**Kick-off: wire-free robotic lawn mower**

We build finished garden machines for a large outdoor-equipment manufacturer, which sells them under its own label and reopens our price every year. It wants a battery robotic mower for private lawns whose owners won't bury a boundary wire. It is a mid-priced product: each part and each minute of assembly must earn its place, but returns would cost more than either. Plan for 20,000 a year.

**What it must do**
- Keep a lawn of 2,000 m² cut every two days, working up to 12 hours a day.
- Cut a swath of at least 180 mm, at any height from 25 to 80 mm, set without tools.
- Climb slopes of 45%.
- Find its way by itself, see obstacles ahead, and notice when it touches one at full speed, without damage.
- Stop its blades within 2 seconds when the stop control is pressed or the machine is lifted or tipped, as the safety standard for robotic mowers (IEC 60335-2-107) asks.

**Limits**
- No larger than 700 x 450 x 320 mm (length, width, height), to fit the customer's carton.
- No heavier than 13.5 kg, so that one person can carry it.
- IP55: it lives outdoors in rain, dew, sun and wet clippings, and owners will hose it down.

**What it must fit**
The customer's charging dock stays as it is. Its arm enters the front of the mower about 125 mm above the ground. The arm is sprung upward and carries two contacts 32 mm apart, with an open slot between them. It charges a lithium pack of 21.6 V nominal with 4 A, up to 25.2 V.

**Our shop**
We are plastics moulders with a small metal shop and hand assembly. Our moulds can have two side slides at most, and we have no welding.

## Design

**What the lawn asks of the machine**

I assume 12 kg.
- **Slope:** 45% is 24 degrees. The weight pulls back with 12 x 9.81 x 0.41 = 48 N. Rolling drag in grass, taken as a tenth of the load, adds 11 N. On two wheels of 118 mm radius that is 59 x 0.118 / 2 = 3.5 N m each.
- **Area:** 0.55 m/s with a 200 mm swath covers 396 m² an hour.
- **Collision:** 12 x 0.556² / 2 = 1.9 J at full speed.
- **Grounding:** the mower may come to rest on its cutter, with up to 118 N.

**Design decisions**

1. **Two large driven wheels lead, two casters trail.** Different wheel speeds steer it. Four driven wheels would grip better, but need two more gearmotors and scrub the turf in turns. Casters in front would meet every edge with 80 mm rollers; here 236 mm wheels meet it first. The price is that load moves off the driven wheels uphill. The battery therefore lies ahead of their axle.

2. **A sealed chassis under a loose cover.** A rigid body with a bumper switch has fewer parts, but feels only frontal blows and no lifting. Here the whole cover is the feeler. It rides on four sprung posts with rubber buffers, rises 5 mm when lifted, and gives sideways when pushed. Magnets move off Hall sensors inside the chassis, so this sensing needs no moving part through the wall.

3. **A hard blow bypasses the posts.** After 5 mm, two horns behind the bumper meet rubber stops on the chassis. At 500 N each over 4 mm more, these absorb 2 x 500 x 0.004 / 2 = 2.0 J, which just covers the 1.9 J if both share it. One stop alone is good for 1.0 J, so a blow in line with one horn must be worked out, and the stops enlarged if the nose would reach the treads. The nose's rear edge starts 11 mm from the treads and keeps 2 mm.

4. **Wheel drives.** Each wheel has a 42 mm brushless gearmotor, 104:1, rated at 3.6 N m and 8 N m peak, against the 3.5 N m needed. A 6801 bearing in an aluminium flange supports the 12 mm shaft 33.5 mm from the tread's middle. If the two wheels carried everything, 59 N x 33.5 mm on a section modulus of 170 mm³ gives 12 MPa. A flat drives the sintered hub, and an M6 screw clamps it.

5. **Three swinging blades on a disc.** A rigid bar would pass a stone's blow to the shaft; these fold back. Their pivots run on a 71.5 mm radius and their tips on a 200 mm circle. A 75 W motor turns the disc directly at 3,600 rpm: 0.18 N m x 377 rad/s = 68 W. The tips run at 38 m/s. A toothed guard surrounds the disc, and a freely turning skid plate lies under it.

6. **The whole cutter moves up and down.** Tilting it on an arm would need fewer guides, but the disc would not stay level. Instead the motor stands in a cup on two 8 mm rods, and a Tr8x2 screw moves it from 20 to 90 mm.
   - The left rod leads, in two bushes. The right one runs in a slot, because two close fits would jam on moulding error.
   - With the mower aground on the front of the guard's rim, 191 mm ahead of the screw, the leading rod can see all of 118 x 0.191 = 22.5 N m, since the slot has play. On 50 mm³ that is at most 450 MPa; the rod's steel and the plastic round it have yet to be checked against that.
   - The screw lifts 51 mm beside the leading rod, whose bushes span 34 mm. The carriage binds if friction reaches 34 / (2 x 51) = 0.33, so the guides run in PTFE grease.
   - The lift motor turns at 250 rpm, and gears of 16 and 40 teeth give 3.3 mm/s.

7. **Keeping water out.** The chassis halves meet at one level. A 4 mm sponge cord lies in a 2.9 mm groove, squeezed by 28% under 14 screws. A rubber bellows closes the opening round the moving cutter. Gearboxes, sockets, vent, antenna and post caps have O-rings; the wheel shafts have lip seals. The battery has its own gasketed hatch, so changing it leaves the main seal shut.

8. **Seeing and docking.** The satellite antenna lies under a raised cap on top of the cover, with free sky above. The camera looks out of a pod at the front, about 210 mm above the ground. The charging opening is 112 x 41 mm, from 100 to 141 mm above the ground. Behind it, two bronze leaves stand 32 mm apart. Ramps beside each leaf carry the dock's arm, so that it can't overbend the leaf.

9. **Stopping.** The stop button and its switch both sit in the cover, so the button works wherever the cover has moved. The switch has two break contacts. A press, a broken core or a pulled plug drops the relay that feeds all motors.

10. **Supply.** Motor peaks are 2 x 2.9 + 7 + 0.3 = 13.1 A, under a 15 A fuse and a pack good for 20 A.

**How the pieces are made**

- **Cover: moulded ASA**, because it stands sun and needs no paint except on the silver tail band. Walls are mostly 3 mm. Lugs have open screw slots, which saves slides.
- **Chassis, disc guard, wheel rims and rollers: moulded PP with 30% glass**, stiff and indifferent to water. The lower chassis uses both permitted slides, for the wheel drives' seats.
- **Motor cup, lift bridge and blade disc: moulded PA6 with 30% glass**, for strength, which the cup must keep beside a warm motor.
- **Treads, tyres and bumper: TPE.** Treads and tyres are moulded over their rims.
- **Caster stems: 8 mm stainless rod with three bends**, one piece without a weld. With 59 N on one caster and a 45 mm lever, stress is about 53 MPa.
- **Metal parts:** stamped motor plate, skid plate, blades and contacts; die-cast and turned wheel flanges; sintered hubs, with their flats pressed in.
- **Bought:** motors, battery, camera, radio module, antenna, bearings, seals, lead screw, switches, plugs and screws.

**How it goes together**

1. Fit bump stops and casters to the lower chassis, then both wheel drives on their O-rings.
2. Press in the guide rods and grease them. Lower in the finished cutter module, clamp its bellows, and add the bridge with the lift motor.
3. Screw in the boards. Plug in the lid's two looms while the lid is held 200 mm up, then close it.
4. Fit the battery and hatch and test for leaks, then fit wheels, disc guard, disc and blades.
5. Finish the cover on the bench. Hold it 260 mm up, plug in its five coiled leads, and press it on the four ball studs.

For service, the cover pulls off its studs, one corner at a time. The disc guard comes off without opening a seal, and blades change with one screw each.

**Check against the brief**

| Target | Verdict |
|---|---|
| 2,000 m² in two 12-hour days | To be tested. At rated load (2 x 1.3 + 3.5 + 0.5 = 6.6 A) 4 Ah lasts 0.6 h, or 240 m². Eight to nine rounds with at least 1 h of charging take 13 h or more, which leaves up to 11 h for overlap, turns and the slow end of each charge. Over four full charges a day can wear out the pack in a season: its cycle life must be agreed, or its capacity raised |
| Swath 180 mm | Met: 200 mm |
| Height 25 to 80 mm | Met: 20 to 90 mm, by motor |
| Slope 45% | To be tested. Rated torque covers a straight climb by only 3% (3.6 against 3.5 N m), with the grass drag assumed; 13.5 kg would need 3.9 N m, and so a stronger gearmotor. Grip is open too, until the load left on the driven wheels is worked out |
| Finding its way | To be tested; the source of RTK corrections is still to be settled |
| Obstacles and touch | Energy only just covered on paper with both horns, not with one, and 12 kg assumed; a low stone is felt only as a jolt, whose threshold is still to be found; sensing and blows to be tested |
| Blades stop in 2 s | Missed for a slow, level lift by the wheels, which doesn't trigger it. Otherwise to be tested; estimate about 1 s once triggered |
| 700 x 450 x 320 mm | Met: about 630 x 401 x 284 mm |
| 13.5 kg | To be weighed; 12 kg assumed |
| IP55 | To be tested; the cutter's shaft has only its motor's sealed bearings, and needs a lip seal too |
| Dock | Met: contacts 32 mm apart and 124 mm up, pack 21.6 V and 25.2 V full. Open: whether its cells take 4 A, and the arm's slot the rib between the leaves; docking to be tested |
| Two slides, no welding | Met: the lower chassis needs two, no piece more; nothing is welded |
| Mid-priced, 20,000 a year | Processes suit the volume; not costed, which must follow before release |

**Weak spots that stay open**

The model still lacks two changes: the lip seal on the cutter's shaft, and the casters' lift sensing.
- A lift by the wheels doesn't raise the cover; only the inertial sensor sees it. A limit at the 24 degrees of a slope would let someone slowly raise the drive wheels by about 140 mm with the casters down. So the controller stops the disc when the mower tilts on the spot, which satellite and camera must tell, since lifted wheels turn on. A slow, level lift still escapes, and can leave the blades running in someone's hands. So before release the casters must also sense when they leave the ground, and stop the disc. It has to be worked out how each stem can drop a few millimetres in its bearings without jamming on dirt, and how a sensor inside the chassis can read that, about 25 mm from the stem's axis. A test must show that bumps, turns and steep descents set off neither stop.
- The carriage depends on its grease. If that doesn't last in an endurance test, the bushes must stand further apart.
- The blades stay 100 mm inside the body's sides, so a strip along walls is left uncut; the customer has yet to be asked about it.
- A low stone can pass under the bumper and hit the disc guard at speed. That blow needs a sum for guard, cup and rods, and a test. The cover doesn't feel it, so the controller stops the mower when the inertial sensor reports such a jolt; the threshold has to be found on rough turf.

design.py (build123d, millimetres) builds the pieces and their assembly, and ends with product, the parts list, where each made piece names the folder of its shop programs. Its other words: bodies: what moves as one, the first standing still; joins: how the copies of a body hold; joints: a tree, each at 0 in the pose drawn; flexible: thin and springy; stops: copies that meet at the end of a range; couples: gears, screws, belts and cables; followers: pushed along until they touch; rolls: how it runs on the floor; springs: their two ends; cables: drawn only; order: each copy with the way it comes from, and how far; show: about six seconds of the product at work; along: threaded on before the wire is fixed; slings: cloth or cord fast to two bodies; yearly: how many are made in a year; spec: the ratings, loads, sizes and flows of such a product; drives: what moves each axis; tools: tool points with their payload; unit: two parts of one bought reducer or screw. Part 1 of 4:

FILE: design.py
"""A wire-free robotic lawn mower. x: to its left, y: to its tail, z: up; the drive axle lies at y = 0."""
import math
from functools import cache

from build123d import *


UP, DOWN, AFT, AHEAD, LEFT, RIGHT = (0, 0, 1), (0, 0, -1), (0, 1, 0), (0, -1, 0), (1, 0, 0), (-1, 0, 0)
DRAFT, SHUT_OFF = 0.7, 3  # of walls and pins, and of faces where a mould's halves shut on each other
SHUT_LEAN = math.tan(math.radians(SHUT_OFF))

# Thread-forming screws: diameter, length; and their holes and bosses
BIG, MID, SMALL, TINY = (4.2, 16), (3.5, 13), (2.9, 9.5), (2.2, 6.5)
PILOT = {BIG: 3.3, MID: 2.7, SMALL: 2.2, TINY: 1.7}
CLEAR = {BIG: 4.7, MID: 4.0, SMALL: 3.4, TINY: 2.6}
BOSS = {BIG: 9.0, MID: 7.5, SMALL: 6.2, TINY: 5.0}

# ---------------------------------------------------------------- sizes of the cover
WALL = 3.0
GAP = 0.5  # between panels
RECESS = WALL + GAP  # of the shell under the red panels
SEAM_Z = 146.5  # between shell and nose
HEM = (122, 176, 0.045)  # the shell's rear edge: y, z and its rise toward the tail
RED_Z, LIGHT_Z, LIGHT_Y = 211, 204.5, 287  # lower edge of the top panel; lower edge and front end of the tail light
STRIP_Y, STRIP_Z = 100, 175  # the strips' seam with the top panel, and their lower edge

# Roof, across at each y: crown height, x and z of the centre panel's edge and of the shoulder, and z at x = 210
ROOF = [(-170, 186, 80, 183, 129, 177, 92), (-110, 218, 79, 215, 128, 208, 126), (-60, 240, 79, 236, 124, 229, 154),
        (-10, 254, 78, 251, 121, 244, 175), (45, 265, 78, 262, 118, 256, 192), (100, 272, 76, 268, 114, 262, 204),
        (150, 274, 73, 271, 100, 267, 208), (200, 275, 70, 272, 90, 268, 209), (250, 275, 64, 272, 82, 267, 206),
        (295, 274, 56, 271, 74, 265, 198), (340, 265, 50, 263, 66, 257, 184), (385, 246, 46, 244, 62, 238, 160), (430, 221, 44, 219, 60, 213, 130)]
# Front slope of the hump, and the walls round the tail: plans (x, y, blend) at each height
PROW = [(120, [(0, -175, 50), (104, -169, 40), (170, -152, 0), (170, 150, 0)]), (290, [(0, -63, 50), (104, -57, 40), (167, -40, 0), (167, 150, 0)])]
TAIL = [(150, [(175, 80, 0), (190, 132, 8), (185, 215, 40), (165, 310, 30), (139, 392, 40), (70, 432, 30), (0, 437, 30)]),
        (193, [(174, 80, 0), (189, 132, 8), (184, 213, 40), (164, 309, 30), (138, 391, 40), (69, 431, 30), (0, 436, 30)]),
        (202, [(173, 80, 0), (188.7, 132, 8), (183, 209, 25), (150, 292, 40), (105, 372, 40), (62, 411, 25), (0, 416, 25)]),
        (226, [(172, 80, 0), (187, 132, 8), (180, 207, 25), (147, 290, 40), (102, 370, 40), (60, 408, 25), (0, 413, 25)]),
        (288, [(110, 80, 0), (124, 132, 8), (119, 192, 20), (93, 262, 30), (54, 330, 25), (30, 350, 12), (0, 353, 12)])]
SCOOP = [[(101, 199, 241, 8), (221, 175, 231, 0), (221, 385, 231, 0), (83, 372, 242.5, 10), (86, 292, 242.25, 20)],
         [(88, 140, 290, 8), (221, 112, 290, 0), (221, 395, 290, 0), (52, 389, 290, 10), (54, 285, 290, 20)]]
# Wheel arch: side outlines (x, y, z, blend) from its inner wall outward
ARCH_INNER = [(-164, 110, 0), (-106, 236, 22), (-14, 263, 30), (60, 271, 38), (142, 236, 10), (176, 110, 0)]
ARCH = [[(154, -169, 110, 0), (157, -109, 240, 22), (157, -14, 267, 30), (157, 61, 275, 38), (155, 145, 238, 10), (152, 180, 110, 0)],
        [(178, -163, 110, 0), (178, -105, 238, 22), (177, -12, 264, 30), (176, 58, 271, 38), (173, 138, 227, 10), (175, 176, 110, 0)],
        [(193, -151, 110, 0), (190, -99, 235, 22), (188, -10, 260, 30), (187, 55, 268, 38), (184, 133, 221, 10), (186, 168, 110, 0)]]
ARCH_OUTER = [(-132, 110, 0), (-85, 218, 22), (-8, 239, 30), (44, 245, 38), (104, 192, 10), (122, 110, 0)]
WHEEL_OPENING = [(-131, 60, 0), (-129, 147, 8), (-93, 227, 24), (-15, 247, 30), (44, 255, 36), (110, 200, 30), (130, 150, 20), (133, 60, 0)]
ARCH_LIP = [(-142, 60, 0), (-135, 170, 4), (-103, 229, 20), (-14, 256, 30), (58, 263, 36), (124, 236, 4), (127, 60, 0)]
SLOT = [(106, -128, 2), (108, -137, 2), (149, -130, 2), (147, 122, 1), (135, 122, 1), (138, -118, 3)]  # open between hump and arch
RED_BED = [(0, 314, 20), (58, 311, 28), (75, 200, 40), (79, -104, 10), (108, -141, 2), (142, -131, 2), (141, 100, 5), (134, 133, 2), (198, 223, 0), (198, 450, 0)]
STRIP_LINE = [(70, -82), (104, -76), (115, -50), (112, 80), (70, 103)]  # the joint line on each strip
BEADS = [[(149, 301, 201.4), (149, 342, 195.1)], [(125, 342, 202), (125, 384, 195.9)], [(101, 374, 202.2), (101, 405, 195.7)]]  # crests of the ribs on the ledge round the tail
NOSE_PLAN = [(0, -177, 50), (110, -168, 40), (190, -147, 17), (196, -126, 3), (196, -100, 0)]
DECK = [[(0, -153, 154, 50), (106, -147, 155, 35), (176, -133, 154, 12), (182, -118, 154, 3), (182, -100, 154, 0)],
        [(0, -139, 167, 50), (104, -133, 167, 30), (170, -125, 167, 8), (176, -112, 167, 3), (176, -100, 167, 0)]]
POD_BAY = [(26, 263, 42), (-4, 246, 44), (-92, 215, 58), (-139, 155, 76), (-185, 153, 78)]  # y, floor height, half width
TRAY = (50, 2, 119, 254, 269.5)  # the shallow hollow behind it: half width, y and floor height at both ends
CAP = [(66, 114, 257, 262, 50), (51, 135, 239, 281, 38)]  # over the satellite antenna: half width, y from and to, z, blend
PLINTH = [(45, 251, 310, 262, 15), (37, 255, 305, 277, 10)]
PANEL = (50, 336, 264, 24, 62)  # control panel: half width, y and z of its upper edge, slope, length
KEYPAD_LEAD, KEYPAD_WINDOW = 368, (13, 7)  # its y; half width and half length of the opening that its plug passes
PANEL_WELLS = [(108, 128, 247), (140, 240, 219), (74, 372, 217)]  # screw seats of the top panel
STRIP_WELLS = [(103, -78, 207), (98, 62, 243)]
RIBS = [[(72, -66, 220), (72, 20, 241)], [(72, 20, 241), (72, 120, 253)], [(72, 120, 253), (72, 250, 251)],
        [(-1, 25, 240), (123, 25, 232)], [(71, 90, 250), (124, 90, 238)], [(71, 160, 252), (160, 160, 219)]]  # lower edges of the shell's ribs
POD_TOWER = (17, -112, 229)
NOSE_LUGS, NOSE_TAB_Z, NOSE_GUSSET = [(72, -161, 20), (146, -146, 0)], 136, 24  # x and y of a lug's screw, and how far a second one stands behind it
NOSE_SCREWS = [(x, y + back, back / 95) for x, y, second in NOSE_LUGS for back in sorted({0, second})]  # x, y, and what the draft takes off each face there
DECK_BOSS_Z = (150.2, 153.5, 151.4, 151.4)  # where the bosses of these screws and of the contact holder end in the deck
SKIRT_SCREWS, SKIRT_TOWER_Z = [(152, 180), (130, 283), (30, 387)], 211
HOLDER_SCREW, HOLDER_Z = (32, -156), 138
LEAD_CLIPS = [(45, -113, 170), (45, 361, 225)]  # bosses for the clips that relieve the cover's leads
CLIP_REACH, CLIP_STRAP, COVER_LEAD_D, LOOM_D = 7, 1.2, 4, 5  # from a clip's screw to its lead, its thickness, and the leads that the clips hold

NOSE_Z, LEDGE_Z, NOSE_BOTTOM = 96, 87, 57.5
NOSE_LOW = [(0, -186, 50), (110, -177, 40), (191, -154, 17), (197.5, -126, 3), (197.5, -100, 0)]
PORT = (56, 100, 141, 7)  # charging opening: half width, z from and to, blend
BUMPER_PLAN, BUMPER_Z = [(0, -193.5, 50), (111, -184.5, 40), (189, -163, 12), (196, -149, 4), (195, -142, 0)], (60, 83.5)
BUMPER_STUDS = [(62, -180.9), (160, -162.8)]  # x, and y of the nose there
# A collision goes from the bumper straight through two horns of the nose into rubber stops on the chassis. They meet after 5 mm and take the chassis' 1.9 J
# in 4 mm more, at 500 N each, which leaves the nose 2 mm clear of the treads
BUMP_AT, BUMP_STOP, BUMP_FREE = (94, sum(BUMPER_Z) / 2), (20, 15), 5  # x and z of each; the stop's diameter and length; the cover's free way
BUMP_LUG_Y, BUMP_LUG = -94.5, 4  # face and thickness of the lugs under the chassis
NOSE_WEB = [(0, -190), (88, -190), (88, -167), (66, -166.5), (30, -148), (0, -146)]  # two of them carry a blow in the middle to the horns

SKIRT_Z, SKIRT_TOP = 45, 168
SKIRT_PLAN = [(170, 100, 0), (168, 268, 30), (151, 330, 25), (124, 372, 25), (70, 402, 30), (0, 408, 30)]  # at its lower edge, less the bulge
SKIRT_FRONT, SKIRT_DRAFT = 134, 1  # y of its front edge at the foot; this edge leans ahead by the mould's shut-off
SKIRT_OPENING = [(130, 90, 0), (130, 240, 20), (104, 298, 15), (90, 345, 15), (52, 366, 20), (0, 369, 20)]
BULGE = [(30, [(160, 228, 0), (179, 300, 8), (174, 348, 20), (151, 387, 20), (108, 421, 25), (50, 434, 25), (0, 436, 20)]),
         (84, [(158, 256, 0), (177, 304, 8), (172, 347, 20), (149, 386, 20), (107, 419, 25), (50, 432, 25), (0, 434, 20)]),
         (112, [(142, 290, 0), (147, 314, 6), (137, 338, 12), (116, 367, 12), (80, 389, 15), (40, 399, 15), (0, 402, 15)])]
BAND_PLAN = [(189.5, 100, 0), (184.5, 215, 40), (164.5, 310, 30), (138.5, 391.5, 40), (69.5, 431.5, 30), (0, 436.5, 30)]
BAND_LOW = [(182, 100, 0), (177, 213, 40), (159, 307, 30), (132, 383, 40), (67, 422, 30), (0, 427, 30)]
BAND_HEIGHT, BAND_SPLIT = 37, ((233, 182), (268, 141))  # where the silver band begins, (y, z) at top and bottom
BAND_SEAT = SKIRT_TOP + 1
FLUTES = (5, 22, 11, 0.4)  # on the grey bands: number, pitch, width, depth
SIDE_BAND_SCREWS, TAIL_BAND_SCREWS = [(152, 150), (152, 215)], [(124, 336), (66, 384)]
GUARD = (135, 67.5, 108, 21)  # y of its front, height of its middle, length, half height
GUARD_SCREWS = (20, 62)

POD_SEAM, CHIN_Z = -134, 162  # between hood and bezel; the bezel's lower edge
HOOD_FOOT = 157.2  # z of the land under the hood's flange
SLOTS = (6.4, 169, 183)  # cooling slots: pitch, z from and to
OPTICS = [(-19, 4.5, 8, 0.8), (-6, 9.5, 9.5, 4.7), (13, 20, 15, 1.5)]  # openings in the window: x, width, height, radius
POD_FACE = (-163, 209, 6)  # y and z of the window's middle, and how far it looks down
BEZEL_SCREWS, CAMERA_SCREW, LAMP_SCREW = [(37.5, 175), (36, 215)], (33, 200), 22
WINDOW, HEADLIGHT, RING = (60, 29), (56, 10, 31), (88, 39, 2.2)  # width, height, and offset or breadth
PANE_GATES = (6, 2.6)  # widths of the gates at the ends of window and headlight lens
BUTTON = (32, 260, 300, 284)  # half width, y from and to, top
LENS_THICK = RECESS - 0.08  # of the tail light, with room for its glue
TAIL_LAMP = (406, 209.5)  # face of the tail light's board, y and z
LAMP_Y, CAMERA_Y = -156.5, -146  # faces of the headlight's board and of the camera's ears
LAMP_Z = POD_FACE[1] + HEADLIGHT[2]
BUTTON_FLOOR, BUTTON_WALL, BUTTON_STEM_Y, BUTTON_SPRING_AT = 266.5, 2.2, 267.5, (20, 289)
BUTTON_PIVOT, BUTTON_TILT = (262.5, 273.6), 11  # it rocks on its front edge, y and z, until its rear edge meets the floor
BUTTON_STEM_Z = BUTTON_FLOOR - WALL
MAGNET, MAGNET_BOSS = (10, 4), 13
BUMP_MAGNET = (115, 257.3)  # y, and z of its face under the shell
STOP_Y, STOP_SWITCH, STOP_SCREW, STOP_EAR = 277, (20, 7, -5, 6.5), 14, 2  # the switch in the button's floor: length, width, and z from and to, from its ears' seat
STOP_TIP, STOP_STROKE = 10.5, 3.5  # of its plunger; the contacts open after 0.8, and the button presses it by 3
POSTS, SOCKET_Z = [(96, -15), (38, 324)], 229

# ---------------------------------------------------------------- sizes of the drive wheels
AXLE_Z, WHEEL_X, TREAD_WIDTH = 118, 160, 38
RIM_R, TREAD_R, LUG_R, LUGS, LUG_TURN = 105, 110, 118, 12, 9
COVER_R, COVER_Z, LOBES = 106, 39.5, 5
WHEEL_TURN = (222, 186)  # of the spoke that runs into the hub's dish, left and right
WEB_Z, HUB_BOLT_R, HOOK_R = 17, 17, 59
SHAFT_D, SHAFT_FLAT, SHAFT_END, HUB_HOLE = 12, 5, WEB_Z, 6.6  # an M6 screw clamps the hub's floor on the shaft's end

# ---------------------------------------------------------------- sizes of the sealed chassis
TUB_WALL, TUB_DRAFT = 3.6, 1.2
FLOOR_Z, STEP_Y, STEP_Z, RIM_Z, SHELF_Z = 88, 36, 112, 152, 164
TUB_PLAN = [(120, -96, 12), (120, 232, 16), (72, 288, 12), (68, 350, 14)]
RIM_WIDTH, RIM_HEIGHT, GROOVE = 6.5, 6.5, (0.2, 4.4, 2.9)  # the seal's groove: from and to outside the wall, depth
TUB_SCREWS = [(50, -108), (132, -66), (132, 58), (132, 136), (132, 212), (106, 267), (42, 362)]
MOTOR_X, MOTOR_SCREW = 132, (28, 14)  # face for the gearmotor's flange, and its screws
GEARBOX_D, GEARBOX_PILOT, GEARBOX_BOLT_R = 42, 25, 17.5  # the face of a 42 mm planetary gearbox, 4 x M4
PILOT_SEAL, PILOT_SEAL_SEAT = (GEARBOX_PILOT, 1), (13.9, 0.75)  # the O-ring round its pilot, inside the screws; radius and depth of its seat in the flange
FLANGE_Z, FLANGE_THICK, BEARING_Z = MOTOR_X - WHEEL_X, 4, -12  # along the wheel's axis
PACK, PACK_Y, PACK_PLAY = (120, 44, 72), -57.5, 0.3  # twelve 18650 cells, 6S2P
BAY = (PACK[0] / 2 + PACK_PLAY, PACK_Y - PACK[1] / 2 - PACK_PLAY, PACK_Y + PACK[1] / 2 + PACK_PLAY, 165)  # half width, y from and to, roof
BATTERY_LEAD, PACK_SOCKET = (-30, -68), (9, 8, 10)
HATCH, HATCH_SCREWS = (79, -95, -20), [(72, PACK_Y), (34, -90), (34, -25)]
BOARD, BOARD_Z, BOARD_HOLES = (60, -54, 78), 177, [(53, -46), (53, 70)]  # main board: half width, y from and to
# Sockets on the main board, and the holes that the heavy cores are soldered into, (x, y)
SOCKETS = {"battery": (-38, -45), "thermistor": (-46, -45), "main switch": (-6, -45), "left drive": (36, 66), "right drive": (-36, 66), "cutter": (0, 66),
           "lift motor": (49, 50), "radio": (-49, 50), "left loom": (50, -4), "right loom": (-50, -4)}
CORE_PITCH, CORE_HOLE = 6, 2.15
RADIO, RADIO_Z, RADIO_SCREWS = (44, 292, 338), 126, [(39, 297), (39, 333)]
SWITCH = (102, -42, 13, 19.4)  # x, y and the cut-out of the main switch
LOW_DOME = [(79, -90, 100, 153, 12), (78, -88, 99, 192, 12), (75, -68, 98, 208, 10)]
HIGH_DOME = [(69, 40, 304, 154, 16), (67, 42, 303, 202, 16), (65, 88, 302.5, 250, 16), (60, 97, 298.5, 256, 12)]
DOME_Z, GUSSETS, LID_GATE_Y, TUB_GATE_Y = HIGH_DOME[-1][3], (136, 166, 196, 226), 142, -60
ANTENNA, ANTENNA_SCREW, ANTENNA_LEAD = (0, 186), 42, (22, 178)
PLUGS, STOP_PLUG, VENT = [(96, 120), (96, 208)], (0, 326), (96, 60)
LOOM_X, LOOM_CLIPS, LOOM_CLIP_Z = 108, (160, -50), 150  # the lid's two looms run under its shelf; y of their clips, and the face of these bosses
PLUG_ARM, PLUG_HEIGHT = 22, 21  # of the angled plugs on the cover's leads
SENSOR, SENSOR_SCREW, HALL_X, SENSOR_PLUG = (47, 14, 1.0), 20, 2, 13  # Hall sensor board
SENSOR_Z, CEILING_Z, CEILING_BOSS_Z = DOME_Z - 8, DOME_Z - TUB_WALL, DOME_Z + 4  # seats of the height board and of the bump board, and the top of its screws' bosses
POST_Z, POST_TOP, POST_SCREW, LIFT = 155, 21, 20, 5  # floor and height of the posts' wells, their screws, and the cover's lift
POST_SEAL, POST_SEAL_SEAT, CAP_SPIGOT = (24, 1.5), (13.3, 2.1), 3.2  # the O-ring on each cap's spigot; radius and depth of its seat in the well's mouth; the spigot's length

# ---------------------------------------------------------------- sizes of the cutter; heights on its carriage count from the blades
CUT_Y, CUT_Z, CUT_RANGE = 155, 60, (20, 90)
BLADE, PIVOT_R, PIVOT_AT = (35, 18, 0.6), 71.5, 7  # the tips run on a 200 mm circle
DISC_R, DISC_Z, DISC_BOLT_R = 84, 12, 17
SKID_R, SKID_Z, SKID_SCREW_R, SKID_BEARING_Z = 62, -4, 19, -2
PLATE_Z, PLATE, PLATE_HOLE = 30, (66, 3), 16  # the steel plate between disc guard and motor cup
CUP_Z, CUP_TOP, CUTTER_BOLT_R = PLATE_Z + PLATE[1], 142, 19
INSERT, THICK_WASHER = (5.6, 8), (4.3, 12, 1.6)  # hole and length of the blades' M4 inserts; washer DIN 7349
WELL_R, WELL_Z, RING_SCREW_R, RING_THICK = 66, 146, 60, 3.5
BELLOWS_R, BELLOWS_WALL, RIM_BEAD = 55, 1.4, 1.4  # the cutter bellows' upper rim, its wall, and the radius of the half-round bead on that rim
BEAD_GROOVE = (51, 56, 2.1)  # inner and outer radius and depth of the ring's groove for that bead
ROD, ROD_Z = (48, 220), STEP_Z + TUB_WALL
SPINDLE_Y, LEAD, SPINDLE_Z = 238, 2, 119
BRIDGE_Z, GEAR_Z, TEETH = 238, 244, (16, 40)  # module 1
PINION_Y = SPINDLE_Y + sum(TEETH) / 2 + 0.1
HEIGHT_MAGNET_Y = 199
LIFT_MOTOR, LIFT_MOTOR_SCREW = (25, 64), 8.5  # a 25 mm gearmotor with its encoder, 2 x M3
CUTTER_SEAL, PANEL_SEAL = (45, 1.5), (12, 1.5)  # O-rings: under the cutter's motor; under sockets, vent and antenna
SEAL_DEPTH = 1.15  # of their grooves

# ---------------------------------------------------------------- sizes of the casters
CASTER, TRAIL, ROLLER_R, ROLLER_WIDTH = (92, 314), 28, 40, 30
STEM_D, STEM_BEND, STEM_SIDE, STEM_KNEE_Z, STEM_END = 8, 12, 35, 90, 19
COLLAR = (16, 8)  # DIN 705
SEAT_608, SEAT_625 = 10.96, 7.96  # radii of the bearings' seats in plastic; each bearing is also shut in
CASTER_Z = 110  # lower end of the bearing tube

# ---------------------------------------------------------------- lofting

def both(half):
    """A closed outline from its left half, corner by corner: (x, y, z, blend)."""
    return [*half, *[(-x, *rest) for x, *rest in reversed(half) if x]]


def level(z, half):
    """The same at one height, from (x, y, blend)."""
    return both([(x, y, z, r) for x, y, r in half])


def slab(x, y0, y1, z, r):
    """A rounded rectangle, x to each side of the middle."""
    return level(z, [(x, y0, r), (x, y1, r)])


def facing(points):
    return sum((a.cross(b) for a, b in zip(points, points[1:] + points[:1])), Vector()).normalized()


def inset(rings, wall):
    """The corners of all rings, moved into the body by wall, square to every face that meets there."""
    net = [[Vector(c[:3]) for c in ring] for ring in rings]
    turn = math.copysign(1, facing(net[0]).dot(sum(net[-1], Vector()) - sum(net[0], Vector())))
    moved = []
    for i, ring in enumerate(net):
        cap = facing(ring) * turn * (1 if i else -1) if i in (0, len(net) - 1) else None
        moved.append([])
        for j, p in enumerate(ring):
            normals = [(((ring[(j + b) % len(ring)] - p) * b).cross((net[i + a][j] - p) * a) * turn).normalized()
                       for a in (-1, 1) for b in (-1, 1) if 0 <= i + a < len(net)]
            normals += [cap] * 50 if cap else []
            axes = [Vector(1, 0, 0), Vector(0, 1, 0), Vector(0, 0, 1)]
            u, v, w = (sum((n * n.dot(e) for n in normals), e * 0.01) for e in axes)
            push = sum(normals, Vector()) * -wall
            step = Vector(push.dot(v.cross(w)), u.dot(push.cross(w)), u.dot(v.cross(push))) / u.dot(v.cross(w))
            moved[-1].append(p + (step - cap * (step.dot(cap) + wall) if cap else step))
    return moved


def blend(a, p, b, length):
    """Where the blend of the corner p leaves its two sides."""
    return [p + (q - p) * min(length / (q - p).length, 0.48) for q in (a, b)]


def outline(corners):
    """A wire of straights and arcs, from (start, corner, end) of each blend."""
    edges = []
    for (a, p, b), (c, _, _) in zip(corners, corners[1:] + corners[:1]):
        edges += [Edge.make_line(b, c)] if a == b else [Edge.make_bezier(a, p, b), Edge.make_line(b, c)]
    return Wire(edges)


def form(rings, wall=0.0, ease=(), smooth=False):
    """A solid lofted through rings of corners (x, y, z, blend), less wall all round (more, if negative).
    The first and last ring are flat. ease: the blend of the crease at each ring between them."""
    net, rows = inset(rings, wall), []
    for ring, points in zip(rings, net):
        up, row = facing(points), []
        for j, p in enumerate(points):
            a, b = points[j - 1], points[(j + 1) % len(points)]
            bend = math.radians((p - a).get_angle(b - p)) * math.copysign(1, (p - a).cross(b - p).dot(up))
            start, end = blend(a, p, b, ring[j][3] and max(ring[j][3] - wall * math.tan(bend / 2), 0.5))
            row.append((start, p, end))
        rows.append(row)
    if smooth or not any(ease):
        return Solid.make_loft([outline(row) for row in rows], ruled=not smooth)
    runs = [[rows[0]]]
    for before, row, after, length in zip(rows, rows[1:], rows[2:], ease):
        if not length:
            runs[-1].append(row)
            runs.append([row])
            continue
        ends = [[tuple(blend(a, p, b, max(length - wall / 2, 0.5))[k] for a, p, b in zip(*three)) for three in zip(before, row, after)] for k in (0, 1)]
        crown = [tuple((a + p * 2 + b) / 4 for a, p, b in zip(*three)) for three in zip(ends[0], row, ends[1])]
        runs[-1].append(ends[0])
        runs += [[ends[0], crown, ends[1]], [ends[1]]]
    runs[-1].append(rows[-1])
    faces = [f for run in runs for f in Shell.make_loft([outline(row) for row in run], ruled=len(run) == 2).faces()]
    return Solid(Shell([Face(outline(rows[0])), *faces, Face(outline(rows[-1]))])).fix()


def prism(corners, way):
    """A flat outline of corners (x, y, z, blend), extruded."""
    points = [Vector(c[:3]) for c in corners]
    ends = [blend(points[j - 1], p, points[(j + 1) % len(points)], corners[j][3]) for j, p in enumerate(points)]
    return Solid.extrude(Face(outline([(a, p, b) for (a, b), p in zip(ends, points)])), way)


def block(x0, x1, y0, y1, z0, z1):
    return Solid.make_box(abs(x1 - x0), abs(y1 - y0), abs(z1 - z0), Plane((min(x0, x1), min(y0, y1), min(z0, z1))))


def left(shape):
    return shape & block(0, 400, -400, 600, -100, 500)


def pair(shape):
    """The shape and its mirror image on the right."""
    return [shape, shape.mirror(Plane.YZ)]


def sides(spots):
    return [(s * x, *rest) for x, *rest in spots for s in ((1, -1) if x else (1,))]


def peg(at, way, d, length, draft=DRAFT):
    """A round boss or core pin, d across at its free end `at`, that widens along way."""
    if not draft:
        return Solid.make_cylinder(d / 2, length, Plane(at, z_dir=way))
    return Solid.make_cone(d / 2, d / 2 + length * math.tan(math.radians(draft)), length, Plane(at, z_dir=way))


def grown(ring, by, shift=(0, 0, 0)):
    """A flat ring, wider all round and shifted."""
    points, out = [Vector(c[:3]) for c in ring], []
    up = facing(points)
    for j, p in enumerate(points):
        m, n = (v.normalized().cross(up) for v in (p - points[j - 1], points[(j + 1) % len(points)] - p))
        reach = by / (1 + m.dot(n))
        out.append((*(p + (m + n) * reach + Vector(shift)), ring[j][3] and max(ring[j][3] + reach * m.cross(n).dot(up), 0.5)))
    return out


def flared(ring, way, angle=1.0, wall=0.0):
    """A flat ring drawn along way, widening by its draft."""
    return form([ring, grown(ring, Vector(way).length * math.tan(math.radians(angle)), way)], wall)


def across(x0, x1, side):
    """A side outline (y, z, blend), drawn from x0 to x1."""
    return prism([(x0, y, z, r) for y, z, r in side], (x1 - x0, 0, 0))


def front(y, half):
    """A symmetric outline across the mower at y, from (x, z, blend)."""
    return both([(x, y, z, r) for x, z, r in half])


def pilot(at, way, screw, depth):
    """The cored hole for a thread-forming screw, from its mouth at `at`, with a lead-in."""
    at, way, r = Vector(at), Vector(way), PILOT[screw] / 2
    return Plane(at, z_dir=way) * turned([(0, -0.5), (r + 0.5, -0.5), (r + 0.5, 0), (r + 0.08, 0.5), (r + 0.08 - depth / 95, depth), (0, depth)])


def magnet_seat(at, way, depth):
    """The seat of a magnet, with room for its glue, and the cored hole behind it."""
    r, thick = MAGNET[0] / 2, MAGNET[1]
    return Plane(at, z_dir=way) * turned([(0, -0.5), (r + 0.1, -0.5), (r + 0.05, thick), (r - 0.7, thick), (r - 0.7 - (depth - thick) / 80, depth), (0, depth)])


def web(a, b, height, thick=1.5):
    """A drafted rib over its free edge from a to b."""
    a, b = Vector(a), Vector(b)
    side = Vector(a.Y - b.Y, b.X - a.X).normalized()
    edge = lambda half, up: [(*(p + side * half * s + Vector(0, 0, up)), 0) for p, s in ((a, 1), (b, 1), (b, -1), (a, -1))]
    return form([edge(thick / 2, 0), edge(thick / 2 + abs(height) / 95, height)])


def turned(profile):
    """A profile (r, z), revolved about z."""
    return Solid.revolve(Face(Wire.make_polygon([(r, 0, z) for r, z in profile])), 360, Axis.Z)


def rounded(shape, radius, *heights):
    """The shape with its level edges at these heights rounded, but for those on the plane that it is mirrored about."""
    edges = [edge for edge in shape.edges() for z in heights if all(abs((edge @ t).Z - z) < 0.01 for t in (0, 0.5, 1))]
    return shape.solid().fillet(radius, [edge for edge in edges if any(abs((edge @ t).X) > 0.01 for t in (0, 0.5))])


def rooted(shape, z, radius, way=UP):
    """A rib, boss or dome that rises along way from a face at height z, with its root rounded. It begins at that face."""
    plane = Plane((0, 0, z), z_dir=way)
    ground = plane * block(-600, 600, -600, 600, -60, 0)
    joined = ground.fuse(shape).solid()
    return joined.fillet(radius, new_edges(ground, shape, combined=joined)).cut(ground)


def revolved(profile):
    """A piece that is one profile (r, z), revolved."""
    with BuildPart() as piece:
        with BuildSketch(Plane.XZ):
            Polygon(*profile, align=None)
        revolve(axis=Axis.Z)
    return piece.part


def rod(at, way, d, length):
    return peg(at, way, d, length, 0)


def remove(*shapes):
    add(list(shapes), mode=Mode.SUBTRACT)


def gate_land(piece, way, deep=0.3):
    """A flat on the piece's outermost spot along way, where the mould's gate is cut off"""
    box = piece.bounding_box()
    remove(Plane((box.max if sum(way) > 0 else box.min) - Vector(way) * deep, z_dir=way) * block(-900, 900, -900, 900, 0, 5))


def keep(shape):
    add(shape, mode=Mode.INTERSECT)

# ---------------------------------------------------------------- outer forms; each takes a depth d under the skin

def roof(d):
    return form([both([(0, y, top, 60), (x1, y, z1, 30), (x2, y, z2, 7), (210, y, z3, 0), (212, y, 70, 0)]) for y, top, x1, z1, x2, z2, z3 in ROOF], d, smooth=True)


@cache
def hump(d):
    """The left half of the body between the arches."""
    prow = form([level(z, plan) for z, plan in PROW], d)
    tail = form([level(z, plan) for z, plan in TAIL], d, ease=(0, 0, 7))
    return (left(prow).fuse(left(tail)) & roof(d)).cut(form(SCOOP, -d))


def arch(d):
    inner = [(150 + 0.03 * (z - 150) - 0.012 * y, y, z, r) for y, z, r in ARCH_INNER]
    outer = [(196 - 0.035 * (z - 150) - 0.03 * y, y, z, r) for y, z, r in ARCH_OUTER]
    return form([inner, *ARCH, outer], d, ease=(0, 9, 4))


def deck(d):
    """The ledge between nose and hump."""
    return form([grown(level(120, NOSE_PLAN), 0.5), level(149.5, NOSE_PLAN), *map(both, DECK)], d)


def pod_bay(d):
    return form([both([(x, y, z, 3), (x + 0.6 * (300 - z), y, 300, 0)]) for y, z, x in POD_BAY], -d)


def tray(d):
    x, y0, y1, z0, z1 = TRAY
    return flared(both([(x, y0, z0, 2), (x, y1, z1, 34)]), (0, 0, 14), 35, -d)


def red_bed(d):
    """All that lies over the bed of the red panels, d wider."""
    red, light = RED_Z - GAP - d, LIGHT_Z - GAP - d
    steps = across(-220, 220, [(y, z, 0) for y, z in [(140, 80), (140, red), (LIGHT_Y - GAP - d, red), (LIGHT_Y - d, light), (470, light), (470, 80)]])
    return flared(grown(level(160, RED_BED), -1.5), (0, 0, 140), 1, -d).cut(steps)


def panel_plane():
    _, y, z, slope, _ = PANEL
    return Plane((0, y, z), x_dir=(1, 0, 0), z_dir=(0, math.sin(math.radians(slope)), math.cos(math.radians(slope)))).offset(-2)


def panel_seat(d):
    """The flat seat of the control panel."""
    return panel_plane() * flared(slab(PANEL[0] + GAP, -GAP, PANEL[4] + GAP, 0, 9), (0, 0, 12), 40, -d)


def hem_z(y):
    return HEM[1] + (y - HEM[0]) * HEM[2]


def hem(lift=0.0):
    """All that lies under the shell's lower edge."""
    return across(-260, 260, [(y, z + lift, 0) for y, z in [(-260, 20), (-260, SEAM_Z), (0, SEAM_Z), (60, hem_z(60)), (510, hem_z(510)), (510, 20)]])


def wheel_room():
    """The openings in the outer and inner wall of the left arch; the inner one ends in the slot, on a face that leans."""
    leaning = [(143 + SHUT_LEAN * (z - 160) - 0.012 * y, y, z, r) for y, z, r in ARCH_LIP]
    return [across(158.5, 260, WHEEL_OPENING), prism(leaning, (30, 0, 0)) & block(100, 160, -200, 200, 50, 300)]


def arch_slot(d=0.0):
    """Open between hump and arch, d wider."""
    return flared([(x, y, 150, r) for x, y, r in SLOT], (0, 0, 115), 0.6, -d)


@cache
def shell_form(d):
    """The left half of the shell, solid."""
    x, y, z = POD_TOWER
    half, y0, y1, _ = BUTTON
    raised = [left(f) for f in (deck(d), form([slab(*r) for r in CAP], d), form([slab(*r) for r in PLINTH], d))]
    sunk = [red_bed(d), arch_slot(d)] if d else [red_bed(d)]  # inside, the bed runs on round the slot's end as a lip
    body = hump(d + RECESS).fuse(hump(d).cut(*sunk), arch(d), *raised)
    wells = [peg((x, y, z - d), UP, BOSS[MID] + 1.2 + 2 * d, 45) for x, y, z in PANEL_WELLS + STRIP_WELLS]
    pocket = flared(slab(half + GAP, y0 - GAP, y1 + GAP, BUTTON_FLOOR, 8), (0, 0, 30), 1, -d)
    return body.cut(pod_bay(d), tray(d), pocket, panel_seat(RECESS + d), *wells).fuse(peg((x, y, z - d), DOWN, 15 - 2 * d, 62, 1.5))


def shell_windows():
    """Openings that the mould's cavity forms: the slots beside the arches, and ways for cables, the stop button's stem and its switch."""
    (x, half), (length, width, _, _), r = KEYPAD_WINDOW, STOP_SWITCH, BOSS[SMALL] / 2
    ways = [flared(slab(6.5, -131, -112, 150, 4), (0, 0, 60)), flared(slab(x + 1, KEYPAD_LEAD - half - 1, KEYPAD_LEAD + half + 1, 230, 2), (0, 0, 30))]
    stop = [flared(slab(r + GAP, BUTTON_STEM_Y - r - 3.7, BUTTON_STEM_Y + r + GAP + 0.2, BUTTON_FLOOR - 5, r), (0, 0, 8)),
            flared(slab(length / 2 + 0.2, STOP_Y - width / 2 - 0.2, STOP_Y + width / 2 + 0.2, BUTTON_FLOOR - 5, 0.5), (0, 0, 8))]
    return [arch_slot(), *ways, *stop]


def tail_window():
    """The opening for the tail light's board."""
    return flared(front(400, [(28, LIGHT_Z - 0.2, 1), (28, LIGHT_Z + 11, 1)]), (0, 70, 0), 0.1)


SHELL_BOSSES = [*[(x, y, NOSE_TAB_Z - less, MID, 12) for x, y, less in NOSE_SCREWS], (*HOLDER_SCREW, HOLDER_Z, SMALL, 9), *[(x, y, SKIRT_TOWER_Z, BIG, 20.5) for x, y in SKIRT_SCREWS],
                (*POSTS[0], SOCKET_Z, SMALL, 11), (*POSTS[1], SOCKET_Z, SMALL, 24), *[(*at, SMALL, depth) for at, depth in zip(LEAD_CLIPS, (11, 16))]]  # x, y, z, screw and depth of its hole


def shell_outside():
    """The left half, solid, with the ribs round the tail and the seam across the pod's bay."""
    (x, y), (edge, ledge), (seam, floor, half) = BUTTON_SPRING_AT, BUTTON_PIVOT, POD_BAY[1]
    button = [rib((x, edge - 4), (x, edge + 2), BUTTON_FLOOR - 1, ledge, 2.4), peg((x, y, BUTTON_FLOOR + 3), DOWN, 5, 4), peg((STOP_SCREW, STOP_Y, BUTTON_FLOOR + 4.5), DOWN, BOSS[TINY], 5.5)]
    return shell_form(0).fuse(*button, *[web(a, b, -2.4, 2.4) for a, b in BEADS]).cut(block(-1, half - 2, seam - 1.2, seam - 0.2, floor - 0.8, floor + 1))


def shell_inside():
    """The room under the left half, round its bosses and ribs; crossed webs brace the bosses of the ball sockets."""
    braces = [web((x - u, y - v, SOCKET_Z), (x + u, y + v, SOCKET_Z), 42) for x, y in POSTS for u, v in ((8, 0), (0, 8))]
    bosses = [peg((x, y, z), UP, BOSS[screw], 40) for x, y, z, screw, _ in SHELL_BOSSES if z > SEAM_Z]
    return shell_form(WALL).cut(*bosses, peg((0, *BUMP_MAGNET), UP, MAGNET_BOSS, 11), *braces, *[web(a, b, 32) for a, b in RIBS])


def deck_bosses():
    return [peg((x, y, z), UP, BOSS[screw], top - z) for (x, y, z, screw, _), top in zip(SHELL_BOSSES, DECK_BOSS_Z)]


def shell_pilots():
    return [*[pilot((x, y, z), UP, screw, depth) for x, y, z, screw, depth in SHELL_BOSSES], pilot((STOP_SCREW, STOP_Y, BUTTON_STEM_Z), UP, TINY, 6),
            left(magnet_seat((0, *BUMP_MAGNET), UP, 8.5))]


def well_holes():
    return [rod((x, y, z + 1), DOWN, CLEAR[MID], WALL + 2) for x, y, z in PANEL_WELLS + STRIP_WELLS + [POD_TOWER]]


def make_shell():
    with BuildPart() as shell:
        add(shell_outside())
        remove(shell_inside())
        remove(hem(), *wheel_room())
        add(deck_bosses())
        remove(*shell_windows(), tail_window(), *shell_pilots(), *well_holes())
        mirror(about=Plane.YZ)
    return shell.part


def red_skin(wells, depths, within):
    """A red panel: the hump's skin over its bed, with screw bosses on its back."""
    with BuildPart() as panel:
        add(hump(0) & within)
        remove(hump(WALL).cut(*[peg((x, y, z), UP, BOSS[MID], 40) for x, y, z in wells], panel_seat(WALL)))
        remove(*[pilot(well, UP, MID, depth) for well, depth in zip(wells, depths)])
    return panel.part


def make_top_panel():
    x, half = KEYPAD_WINDOW
    with BuildPart() as panel:
        add(red_skin(PANEL_WELLS, (13.5, 15.5, 18.5), red_bed(-GAP).cut(block(-220, 220, -200, STRIP_Y + GAP / 2, 100, 320), block(-220, 220, LIGHT_Y - GAP, 480, 100, RED_Z + 2), block(120, 220, 90, 150, 100, 225))))
        remove(panel_seat(0), flared(slab(x, KEYPAD_LEAD - half, KEYPAD_LEAD + half, 236, 2), (0, 0, 25)))
        gate_land(panel.part, AFT)
        mirror(about=Plane.YZ)
    return panel.part


@cache
def make_left_strip():
    field = [(x, y, 200, 8) for x, y in STRIP_LINE]
    with BuildPart() as strip:
        add(red_skin(STRIP_WELLS, (15.3, 15), red_bed(-GAP) & block(1, 220, -200, STRIP_Y - GAP / 2, STRIP_Z, 320)))
        remove(prism(grown(field, 0.8), (0, 0, 90)).cut(prism(grown(field, -0.8, (0, 0, -1)), (0, 0, 95)), roof(0.45)))
    return strip.part


def make_right_strip():
    with BuildPart() as strip:
        add(make_left_strip().mirror(Plane.YZ))
    return strip.part


def lens_form(d):
    low, high = (level(z, plan) for z, plan in TAIL[2:4])
    return form([[(*(Vector(a[:3]) * 1.5 - Vector(b[:3]) * 0.5), a[3]) for a, b in zip(low, high)], high], d)


def make_tail_lens():
    y, z = TAIL_LAMP
    with BuildPart() as lens:
        add(lens_form(0) & block(0, 200, LIGHT_Y, 480, LIGHT_Z, RED_Z + 1.5))
        remove(lens_form(LENS_THICK))
        add(peg((LAMP_SCREW, y, z), AFT, BOSS[TINY], 7))
        remove(pilot((LAMP_SCREW, y, z), AFT, TINY, 6))
        mirror(about=Plane.YZ)
    return lens.part


def tab(at, way, length, width, screw, second=0, gusset=0):
    """A drafted lug with an open slot, so that the mould needs no slide: the screw stands at `at`, on its upper face; way leads to the wall.
    second: how far a second screw stands from it. gusset: the height, at the far end, of two ribs under the lug's edges."""
    section = lambda u, half: [(u, s * half, WALL / 2 + t * (WALL / 2 + u / 95), 0) for s, t in ((-1, -1), (1, -1), (1, 1), (-1, 1))]
    r, end, flare = CLEAR[screw] / 2, -second - 6, 0.2 + second / 100
    slot = prism([(0, -r, -1, 0), (0, r, -1, 0), (end - 1, r + flare, -1, 0), (end - 1, -r - flare, -1, 0)], (0, 0, 5))
    lug = form([section(end, width / 2), section(length, width / 2 + length / 12)]).cut(slot, rod((0, 0, -1), UP, 2 * r, 5))
    if gusset:
        fin = lambda u, side, half, high: [(u, side * (width / 2 - 1) + s * half, z, 0) for s, z in ((-1, 1), (1, 1), (1, high), (-1, high))]
        lug = lug.fuse(*[form([fin(end + 1, side, 0.6, WALL + 4), fin(length, side, 0.6 + (length - end) / 100, WALL + gusset)]) for side in (1, -1)])
    return Plane(at, x_dir=way, z_dir=DOWN) * lug


def nose_form(d):
    """The left half of the nose, solid, with the hollow in its cheek."""
    plan = level(0, NOSE_PLAN)
    body = form([grown(plan, -0.3, (0, 0, 160)), grown(plan, 1, (0, 0, NOSE_Z)), level(LEDGE_Z, NOSE_LOW), level(40, NOSE_LOW)], d)
    cheek = flared([(x, -108, NOSE_Z + z, r) for x, z, r in [(120, 2.5, 1), (131, 13, 2), (215, 13, 0), (215, 2.5, 0)]], (0, -80, 0), 1, -d)
    floor = form([grown(plan, -4, (0, 0, 80)), grown(plan, -4, (0, 0, NOSE_Z + 8)), grown(plan, 8, (0, 0, NOSE_Z + 24))], d)
    return left(body).cut(cheek.cut(floor))


def port(d):
    x, z0, z1, r = PORT
    half = lambda wide, low, high: [(x + wide, z0 - low, r + wide / 3), (x + wide, z1 + high, r + wide / 3)]
    return form([front(-163, half(0, 0, 0)), front(-171, half(0.3, 0.3, 0.3)), front(-180, half(11, 4, 3))], -d)


def horn(d):
    """It is cored from the front, where the bumper covers it."""
    (x, z), (across_, length) = BUMP_AT, BUMP_STOP
    return peg((x, BUMP_LUG_Y - length - BUMP_FREE - d, z), AHEAD, across_ - 2 * d, 75)


def nose_webs():
    """Behind the bumper; they leave the driver room under the lugs' screws."""
    front_y, back_y = NOSE_WEB[0][1], NOSE_WEB[-1][1] + 1
    plan = prism([(x, y, NOSE_BOTTOM, 0) for x, y in NOSE_WEB], (0, 0, 30))
    return [plan & across(-1, 99, [(front_y, z - 1.3, 0), (back_y, z - 0.85, 0), (back_y, z + 0.85, 0), (front_y, z + 1.3, 0)]) for z in (BUMP_AT[1] - 7.5, BUMP_AT[1] + 7.5)]


def make_nose():
    with BuildPart() as nose:
        add(nose_form(0))
        tabs = [tab((x, y, NOSE_TAB_Z), AHEAD, 30, 14, MID, second, NOSE_GUSSET) for x, y, second in NOSE_LUGS]
        inside, struts = nose_form(WALL), [horn(0), *nose_webs()]
        room = inside.cut(*struts).solid()
        roots = [edge for edge in new_edges(inside, *struts, combined=room) if edge.center().X > 1 and edge.center().Y < NOSE_WEB[2][1] - 5]
        remove(room.fillet(WALL / 3, roots).cut(*tabs, port(2.2) & block(-90, 90, -200, -165, 60, 160)))
        keep(block(-220, 220, -220, WHEEL_OPENING[1][0], NOSE_BOTTOM, SEAM_Z - 0.3).fuse(horn(-1)))
        remove(port(0), horn(2.4), *[rod((x, y + 8, BUMP_AT[1]), AHEAD, 6, 16) for x, y in BUMPER_STUDS])  # stud holes
        mirror(about=Plane.YZ)
    return nose.part


def make_bumper():
    z0, z1 = BUMPER_Z
    ribs = [(z0 + 5.4 + 3.6 * k + dz, by) for k in range(4) for dz, by in ((0, 0), (1, -0.9), (2, 0))]
    plan = lambda z, by: level(z, [(x + by * (x > 150) * 0.5, y - by * (y < -145), r) for x, y, r in BUMPER_PLAN])
    with BuildPart() as bumper:
        add(left(form([plan(z, by) for z, by in [(z0, -3.5), (z0 + 1, -1.6), (z0 + 3, -0.4), *ribs, (z1 - 3, -0.4), (z1 - 1, -1.6), (z1, -3.5)]])))
        remove(prism(grown(level(40, NOSE_LOW), 0.05), (0, 0, 60)))
        for x, y in BUMPER_STUDS:  # barbed studs
            back = WALL + 0.4 + x / 140
            add(Plane((x, y, (z0 + z1) / 2), z_dir=AFT) * turned([(0, -3), (2.95, -3), (2.95, back), (3.7, back), (2.2, back + 4), (0, back + 4)]))
        mirror(about=Plane.YZ)
    return bumper.part


def skirt_form(d):
    plan = level(SKIRT_Z, SKIRT_PLAN)
    lean = math.tan(math.radians(SKIRT_DRAFT))
    wall = form([grown(plan, 20 * lean, (0, 0, -20)), grown(plan, (SKIRT_Z - SKIRT_TOP) * lean, (0, 0, SKIRT_TOP - SKIRT_Z))], d)
    towers = [peg((x, y, SKIRT_TOWER_Z - d), DOWN, 16 - 2 * d, 50, 1.5) for x, y in SKIRT_SCREWS]
    if d:
        wall = rounded(wall, WALL / 2, SKIRT_TOP - d)
    else:
        towers = [rooted(tower, SKIRT_TOP, WALL / 2) for tower in towers]
    return left(wall).fuse(left(form([level(z, plan) for z, plan in BULGE], d, ease=(5,))), *towers)


def guard_plane(side=1):
    """On the skirt's wall: x runs to the tail, z points outward."""
    (x0, y0, _), (x1, y1, _) = SKIRT_PLAN[:2]
    y, z, _, _ = GUARD
    lean = math.tan(math.radians(SKIRT_DRAFT))
    run = Vector(side * (x1 - x0), y1 - y0, 0).normalized()
    return Plane((side * (x0 + (x1 - x0) * (y - y0) / (y1 - y0) - (z - SKIRT_Z) * lean), y, z), x_dir=run, z_dir=(side * run.Y, -side * run.X, lean))


def guard_holes(side, length=8):
    return [rod(guard_plane(side).from_local_coords((u, 0, -5)), (side, 0, 0), CLEAR[MID] + 0.4, length) for u in GUARD_SCREWS]


def skirt_front(by=0.0):
    """All that lies ahead of the skirt's front edge, or of a line that far behind it."""
    return across(-260, 260, [(SKIRT_FRONT + by - SHUT_LEAN * (z - SKIRT_Z), z, 0) for z in (0, 260)] + [(60, 260, 0), (60, 0, 0)])


def make_skirt():
    spots = SIDE_BAND_SCREWS + TAIL_BAND_SCREWS
    with BuildPart() as skirt:
        add(skirt_form(0))
        remove(skirt_form(WALL), skirt_front())
        keep(block(-220, 220, 60, 470, SKIRT_Z, 250))
        remove(flared(level(SKIRT_TOP - 6, SKIRT_OPENING), (0, 0, 8)))
        add([boss for x, y in spots for boss in (rooted(peg((x, y, SKIRT_TOP - 12), UP, BOSS[MID], 10), SKIRT_TOP - WALL, WALL / 3, DOWN), peg((x, y, BAND_SEAT), DOWN, BOSS[MID], 2))])
        remove(*[pilot((x, y, BAND_SEAT), DOWN, MID, 14) for x, y in spots], *[rod((x, y, SKIRT_TOWER_Z + 1), DOWN, CLEAR[BIG], WALL + 2) for x, y in SKIRT_SCREWS], *guard_holes(1))
        mirror(about=Plane.YZ)
    return skirt.part


def band_ring(plan, below, by=0.0):
    return both([(x, y, hem_z(y) - below, r) for x, y, _, r in grown(level(0, plan), by)[:len(plan)]])


def band_form(d):
    """The left half of the band round the tail, solid; it rises with the shell's edge."""
    foot = [(x - 16, y - 5 * (y > 200) - 22 * (y > 350), r) if x else (0, y - 27, r) for x, y, r in BAND_LOW]
    return left(form([band_ring(foot, BAND_HEIGHT + 7), band_ring(BAND_LOW, BAND_HEIGHT), band_ring(BAND_PLAN, 3), band_ring(BAND_PLAN, -20, 0.1)], d))


def band_zone(tail, less=0.0):
    """What belongs to the silver band, or else to the grey one ahead of it."""
    (y0, z0), (y1, z1) = BAND_SPLIT
    split, top = y0 + (GAP if tail else -GAP) / 2 + less, lambda y: hem_z(y) - 0.3 - less
    ends = [(470, 120), (470, top(470))] if tail else [(134, 120), (123, top(123))]
    return across(-220, 220, [(y, z, 0) for y, z in [(split, top(split)), (split + (y1 - y0) / (z1 - z0) * (120 - z0), 120), *ends]])


def band_room(by=0.0):
    """What the skirt needs."""
    return form([grown(level(110, SKIRT_PLAN), by - 0.5), grown(level(SKIRT_TOP, SKIRT_PLAN), by - 1.5)])


def make_tail_band():
    hollow = [(y, hem_z(y) - below, r) for y, below, r in [(262, 11, 2), (284, 33, 0), (470, 33, 0), (470, 11, 0)]]
    with BuildPart() as band:
        add(band_form(0) & band_zone(True))
        tabs = [tab((x, y, BAND_SEAT + WALL), AFT, 75, 15, MID) for x, y in TAIL_BAND_SCREWS]
        x, y = TAIL_BAND_SCREWS[0]  # a gusset fills the sharp corner between this lug and the wall
        gusset = form([[(x + u, y + v, BAND_SEAT + WALL / 2 + s * half, 0) for u, s in ((6, -1), (36, -1), (36, 1), (6, 1))] for v, half in ((22, 1.3), (46, 1.55))])
        remove(band_form(3.6).cut(*tabs, gusset), band_room())
        remove(across(-10, 220, hollow).cut(band_form(1.5), form([band_ring(BAND_LOW, BAND_HEIGHT + 1, 6), band_ring(BAND_LOW, BAND_HEIGHT - 11)])))
        gate_land(band.part, AFT)
        mirror(about=Plane.YZ)
    return band.part


def flutes():
    """They lean as the silver band's end does."""
    (top, foot), (count, pitch, width, depth) = BAND_SPLIT, FLUTES
    lean = Vector(*foot) - Vector(*top)
    stripe = lambda y: across(100, 220, [(y + run + lean.X * share, top[1] + lean.Y * share, 0) for run, share in ((0, -0.3), (-width, -0.3), (-width, 1.4), (0, 1.4))])
    return [stripe(top[0] - pitch * (k + 0.5)).cut(band_form(depth)) for k in range(count)]

@cache
def make_left_band():
    with BuildPart() as band:
        add(band_form(0) & band_zone(False))
        remove(*flutes())
        remove(band_form(WALL).cut(*[tab((x, y, BAND_SEAT + WALL), LEFT, 45, 15, MID) for x, y in SIDE_BAND_SCREWS]))  # lugs
        remove(band_room())
        gate_land(band.part, LEFT)
    return band.part


def make_right_band():
    with BuildPart() as band:
        add(make_left_band().mirror(Plane.YZ))
    return band.part


def guard_form(d):
    _, _, length, half = GUARD
    outline_at = lambda u0, knee, tip, v, w, r: [(u0, -v, w(u0), r), (knee, -v, w(knee), 8), (tip, -v / 4, w(tip), 3), (tip, v / 4, w(tip), 3), (knee, v, w(knee), 8), (u0, v, w(u0), r)]
    body = form([outline_at(-0.3, 88, length + 2, half + 0.5, lambda u: -6, 3), outline_at(0.3, 80, length - 3, half - 1, lambda u: 16 - u * 0.08, 4),
                 outline_at(6, 78, length - 9, half - 6, lambda u: 20.5 - u * 0.08, 3)], d)
    return body


def guard_seat(by):
    """The hollow for the insert."""
    return flared([(-6, -10.5, 17.5, 1), (80, -10.5, 10.62, 2), (92, 0, 9.66, 2), (80, 10.5, 10.62, 2), (-6, 10.5, 17.5, 1)], (0, 0, 9), 5, -by)


def make_guard():
    with BuildPart() as guard:
        add(guard_form(0).cut(guard_seat(0)))
        remove(guard_form(2.5).cut(guard_seat(2.5), *[peg((u, 0, 0), UP, BOSS[MID], 20) for u in GUARD_SCREWS]))
        keep(block(-10, 130, -40, 40, 0, 40))
        remove(*[pilot((u, 0, 0), UP, MID, 10.8) for u in GUARD_SCREWS])
        gate_land(guard.part, LEFT, 0.5)
    return guard.part


def make_guard_insert():
    side = [(-2.2, 1), (-0.2, 1), (0.4, 16.988), (64, 11.9), (64, 14.7), (3, 19.6), (-1.6, 16.5)]
    with BuildPart() as insert:
        with BuildSketch(Plane.XZ) as outline_:
            Polygon(*side, align=None)
            fillet(outline_.vertices().sort_by(Axis.Y)[-1], 5)
        extrude(amount=10.2, both=True)
    return insert.part


def face_plane():
    """The pod's face: z looks ahead."""
    y, z, down = POD_FACE
    return Plane((0, y, z), x_dir=(1, 0, 0), z_dir=(0, -math.cos(math.radians(down)), -math.sin(math.radians(down))))


def on_face(width, height, r, up=0.0, depth=0.0):
    """A rounded rectangle on the pod's face, or that deep under it."""
    return [(*face_plane().from_local_coords((x, y + up, -depth)), r) for x, y, _, _ in slab(width / 2, -height / 2, height / 2, 0, r)]


def bay_floor(lift):
    """All that lies under the floor of the pod's bay, lifted."""
    return prism(grown([(-130, y, z, 0) for y, z in [*[row[:2] for row in POD_BAY], (POD_BAY[-1][0], 100), (POD_BAY[0][0], 100)]], lift), (260, 0, 0))


def pod_seam(z):
    """The y of the hood's front wall, which leans back by its draft."""
    return POD_SEAM + (z - 190) * 0.012


def hood_form(d):
    plan = lambda z, x0, x1, rear, r: level(z, [(x0, pod_seam(z), 1), (x1, rear, r)])
    return form([plan(140, 53, 64, -30, 30), plan(190, 51, 61, -34, 30), plan(223, 44, 54, -68, 20), plan(248, 37, 39, -110, 8), plan(251, 31, 32, -119, 4)], d, ease=(10, 6, 3))


def hood_flange():
    """It runs on under the bezel, and its front edge ends in a land."""
    (y0, z0, _), (y1, z1, _) = POD_BAY[2:4]
    spot = lambda x, share, r: (x, y0 + (y1 - y0) * share, z0 + (z1 - z0) * share, r)
    foot = both([spot(55, 0.03, 3), spot(72, 0.99, 6)])
    return form([foot, grown(foot, -0.3, (0, 0, 4))]).cut(flared(slab(51, y1 - 5, POD_SEAM + 1, CHIN_Z + 1.1, 0), (0, 0, 9), 0.1), block(-90, 90, y1 - 5, y0, 140, HOOD_FOOT))


def hood_holes():
    return [peg((x, POD_SEAM + 5, z), AHEAD, CLEAR[SMALL], 45, 0.1) for x, z in sides(BEZEL_SCREWS)] + [flared(front(POD_SEAM + 5, [(27, 172, 4), (27, 244, 4)]), (0, -45, 0))]


def make_hood():
    x, y, z = POD_TOWER
    with BuildPart() as hood:
        add([hood_form(0), hood_flange()])
        remove(hood_form(2.5).cut(*pair(peg((x, y, z), UP, BOSS[MID], 30))))
        remove(bay_floor(0.15))
        remove(*pair(pilot((x, y, z), UP, MID, 17)), *hood_holes())
    return hood.part


def bezel_form(d):
    back = POD_SEAM + 6
    lay = lambda half, depth: both([(*face_plane().from_local_coords((x, v, -depth)), r) for x, v, r in half])
    upper = form([front(back, [(51, 180, 8), (49.3, 210, 8), (42.8, 233.5, 5), (37.3, 251.5, 5)]), lay([(48, -22, 13), (48.3, 1, 8), (41.8, 24, 5), (36.3, 41, 5)], 4),
                  lay([(46, -21, 13), (46.3, 2, 8), (40, 23, 5), (33.5, 38.5, 4)], 0)], d)
    lower = form([front(back - 1, [(50.5, CHIN_Z, 7), (50, 197, 4)]), front(-144, [(42, 165.5, 4), (43, 194, 4)])], d)
    return left(upper).fuse(left(lower))


def bezel_back():
    """All that lies behind the bezel: the hood's front wall and the room beyond."""
    return across(-100, 100, [(pod_seam(z), z, 0) for z in (120, 290)] + [(-90, 290, 0), (-90, 120, 0)])


def make_bezel():
    bosses = [(x, pod_seam(z), z, SMALL, depth) for (x, z), depth in zip(BEZEL_SCREWS, (8, 25))] + [(CAMERA_SCREW[0], CAMERA_Y, CAMERA_SCREW[1], SMALL, 12), (LAMP_SCREW, LAMP_Y, LAMP_Z, TINY, 6.2)]
    with BuildPart() as bezel:
        add(bezel_form(0))
        remove(bezel_form(2.5).cut(*[peg((x, y + (y > CAMERA_Y), z), AHEAD, BOSS[screw], 40) for x, y, z, screw, _ in bosses]), bezel_back())  # bosses
        remove(*[pilot((x, y, z), AHEAD, screw, depth) for x, y, z, screw, depth in bosses])
        remove(*[flared(on_face(w + 0.6, h + 0.6, r, up, 1.2), (0, -5, 0), 3) for w, h, r, up in ((*WINDOW, 2, 0), (*HEADLIGHT[:2], 3, HEADLIGHT[2]))])
        # room for the stubs of the panes' gates
        remove(*[flared(on_face(w + 1.2, gate + 1.6, 0.6, up, 1.2), (0, -5, 0), 3) for w, gate, up in zip((WINDOW[0], HEADLIGHT[0]), PANE_GATES, (0, HEADLIGHT[2]))])
        remove(*[prism(on_face(w, h, 1.5, up, 3.5), (0, -6, 0)) for w, h, up in ((WINDOW[0] - 5, WINDOW[1] - 5, 0), (36, HEADLIGHT[1] - 3, HEADLIGHT[2]))])
        pitch, z0, z1 = SLOTS
        remove(*[flared([(pitch * k + s * 1.7, -140.5, z, 1) for s, z in ((-1, z0), (1, z0), (1, z1), (-1, z1))], (0, -6, 0), 1) for k in range(6)])
        gate_land(bezel.part, UP, 0.08)
        mirror(about=Plane.YZ)
    return bezel.part


def pane(width, height, r, thick):
    with BuildPart() as plate:
        with BuildSketch():
            RectangleRounded(width, height, r)
        extrude(amount=thick, taper=2)
    return plate.part


def optics(play):
    """The depth sensor's two openings and the camera's, in the window's plane."""
    with BuildSketch() as openings:
        for x, width, height, r in OPTICS:
            with Locations((x, 0)):
                RectangleRounded(width - 2 * play, height - 2 * play, r - play)
    return openings.sketch


def make_window():
    with BuildPart() as window:
        add(pane(*WINDOW, 2, 1.5))
        extrude(optics(0), amount=2, mode=Mode.SUBTRACT)
    return window.part


def make_headlight_lens():
    return pane(*HEADLIGHT[:2], 3, 1.8)


def make_window_ring():
    width, height, breadth = RING
    with BuildPart() as ring:
        with BuildSketch():
            RectangleRounded(width, height, 15)
            RectangleRounded(width - 2 * breadth, height - 2 * breadth, 15 - breadth, mode=Mode.SUBTRACT)
        extrude(amount=2, taper=8)
        gate_land(ring.part, AHEAD, 0.15)
    return ring.part


def button_form(d):
    half, y0, y1, top = BUTTON
    base = slab(half, y0, y1, BUTTON_FLOOR - 4, 8)
    return form([base, grown(base, -0.5, (0, 0, top - BUTTON_FLOOR + 1.5)), grown(base, -3.5, (0, 0, top - BUTTON_FLOOR + 4))], d, ease=(2,))
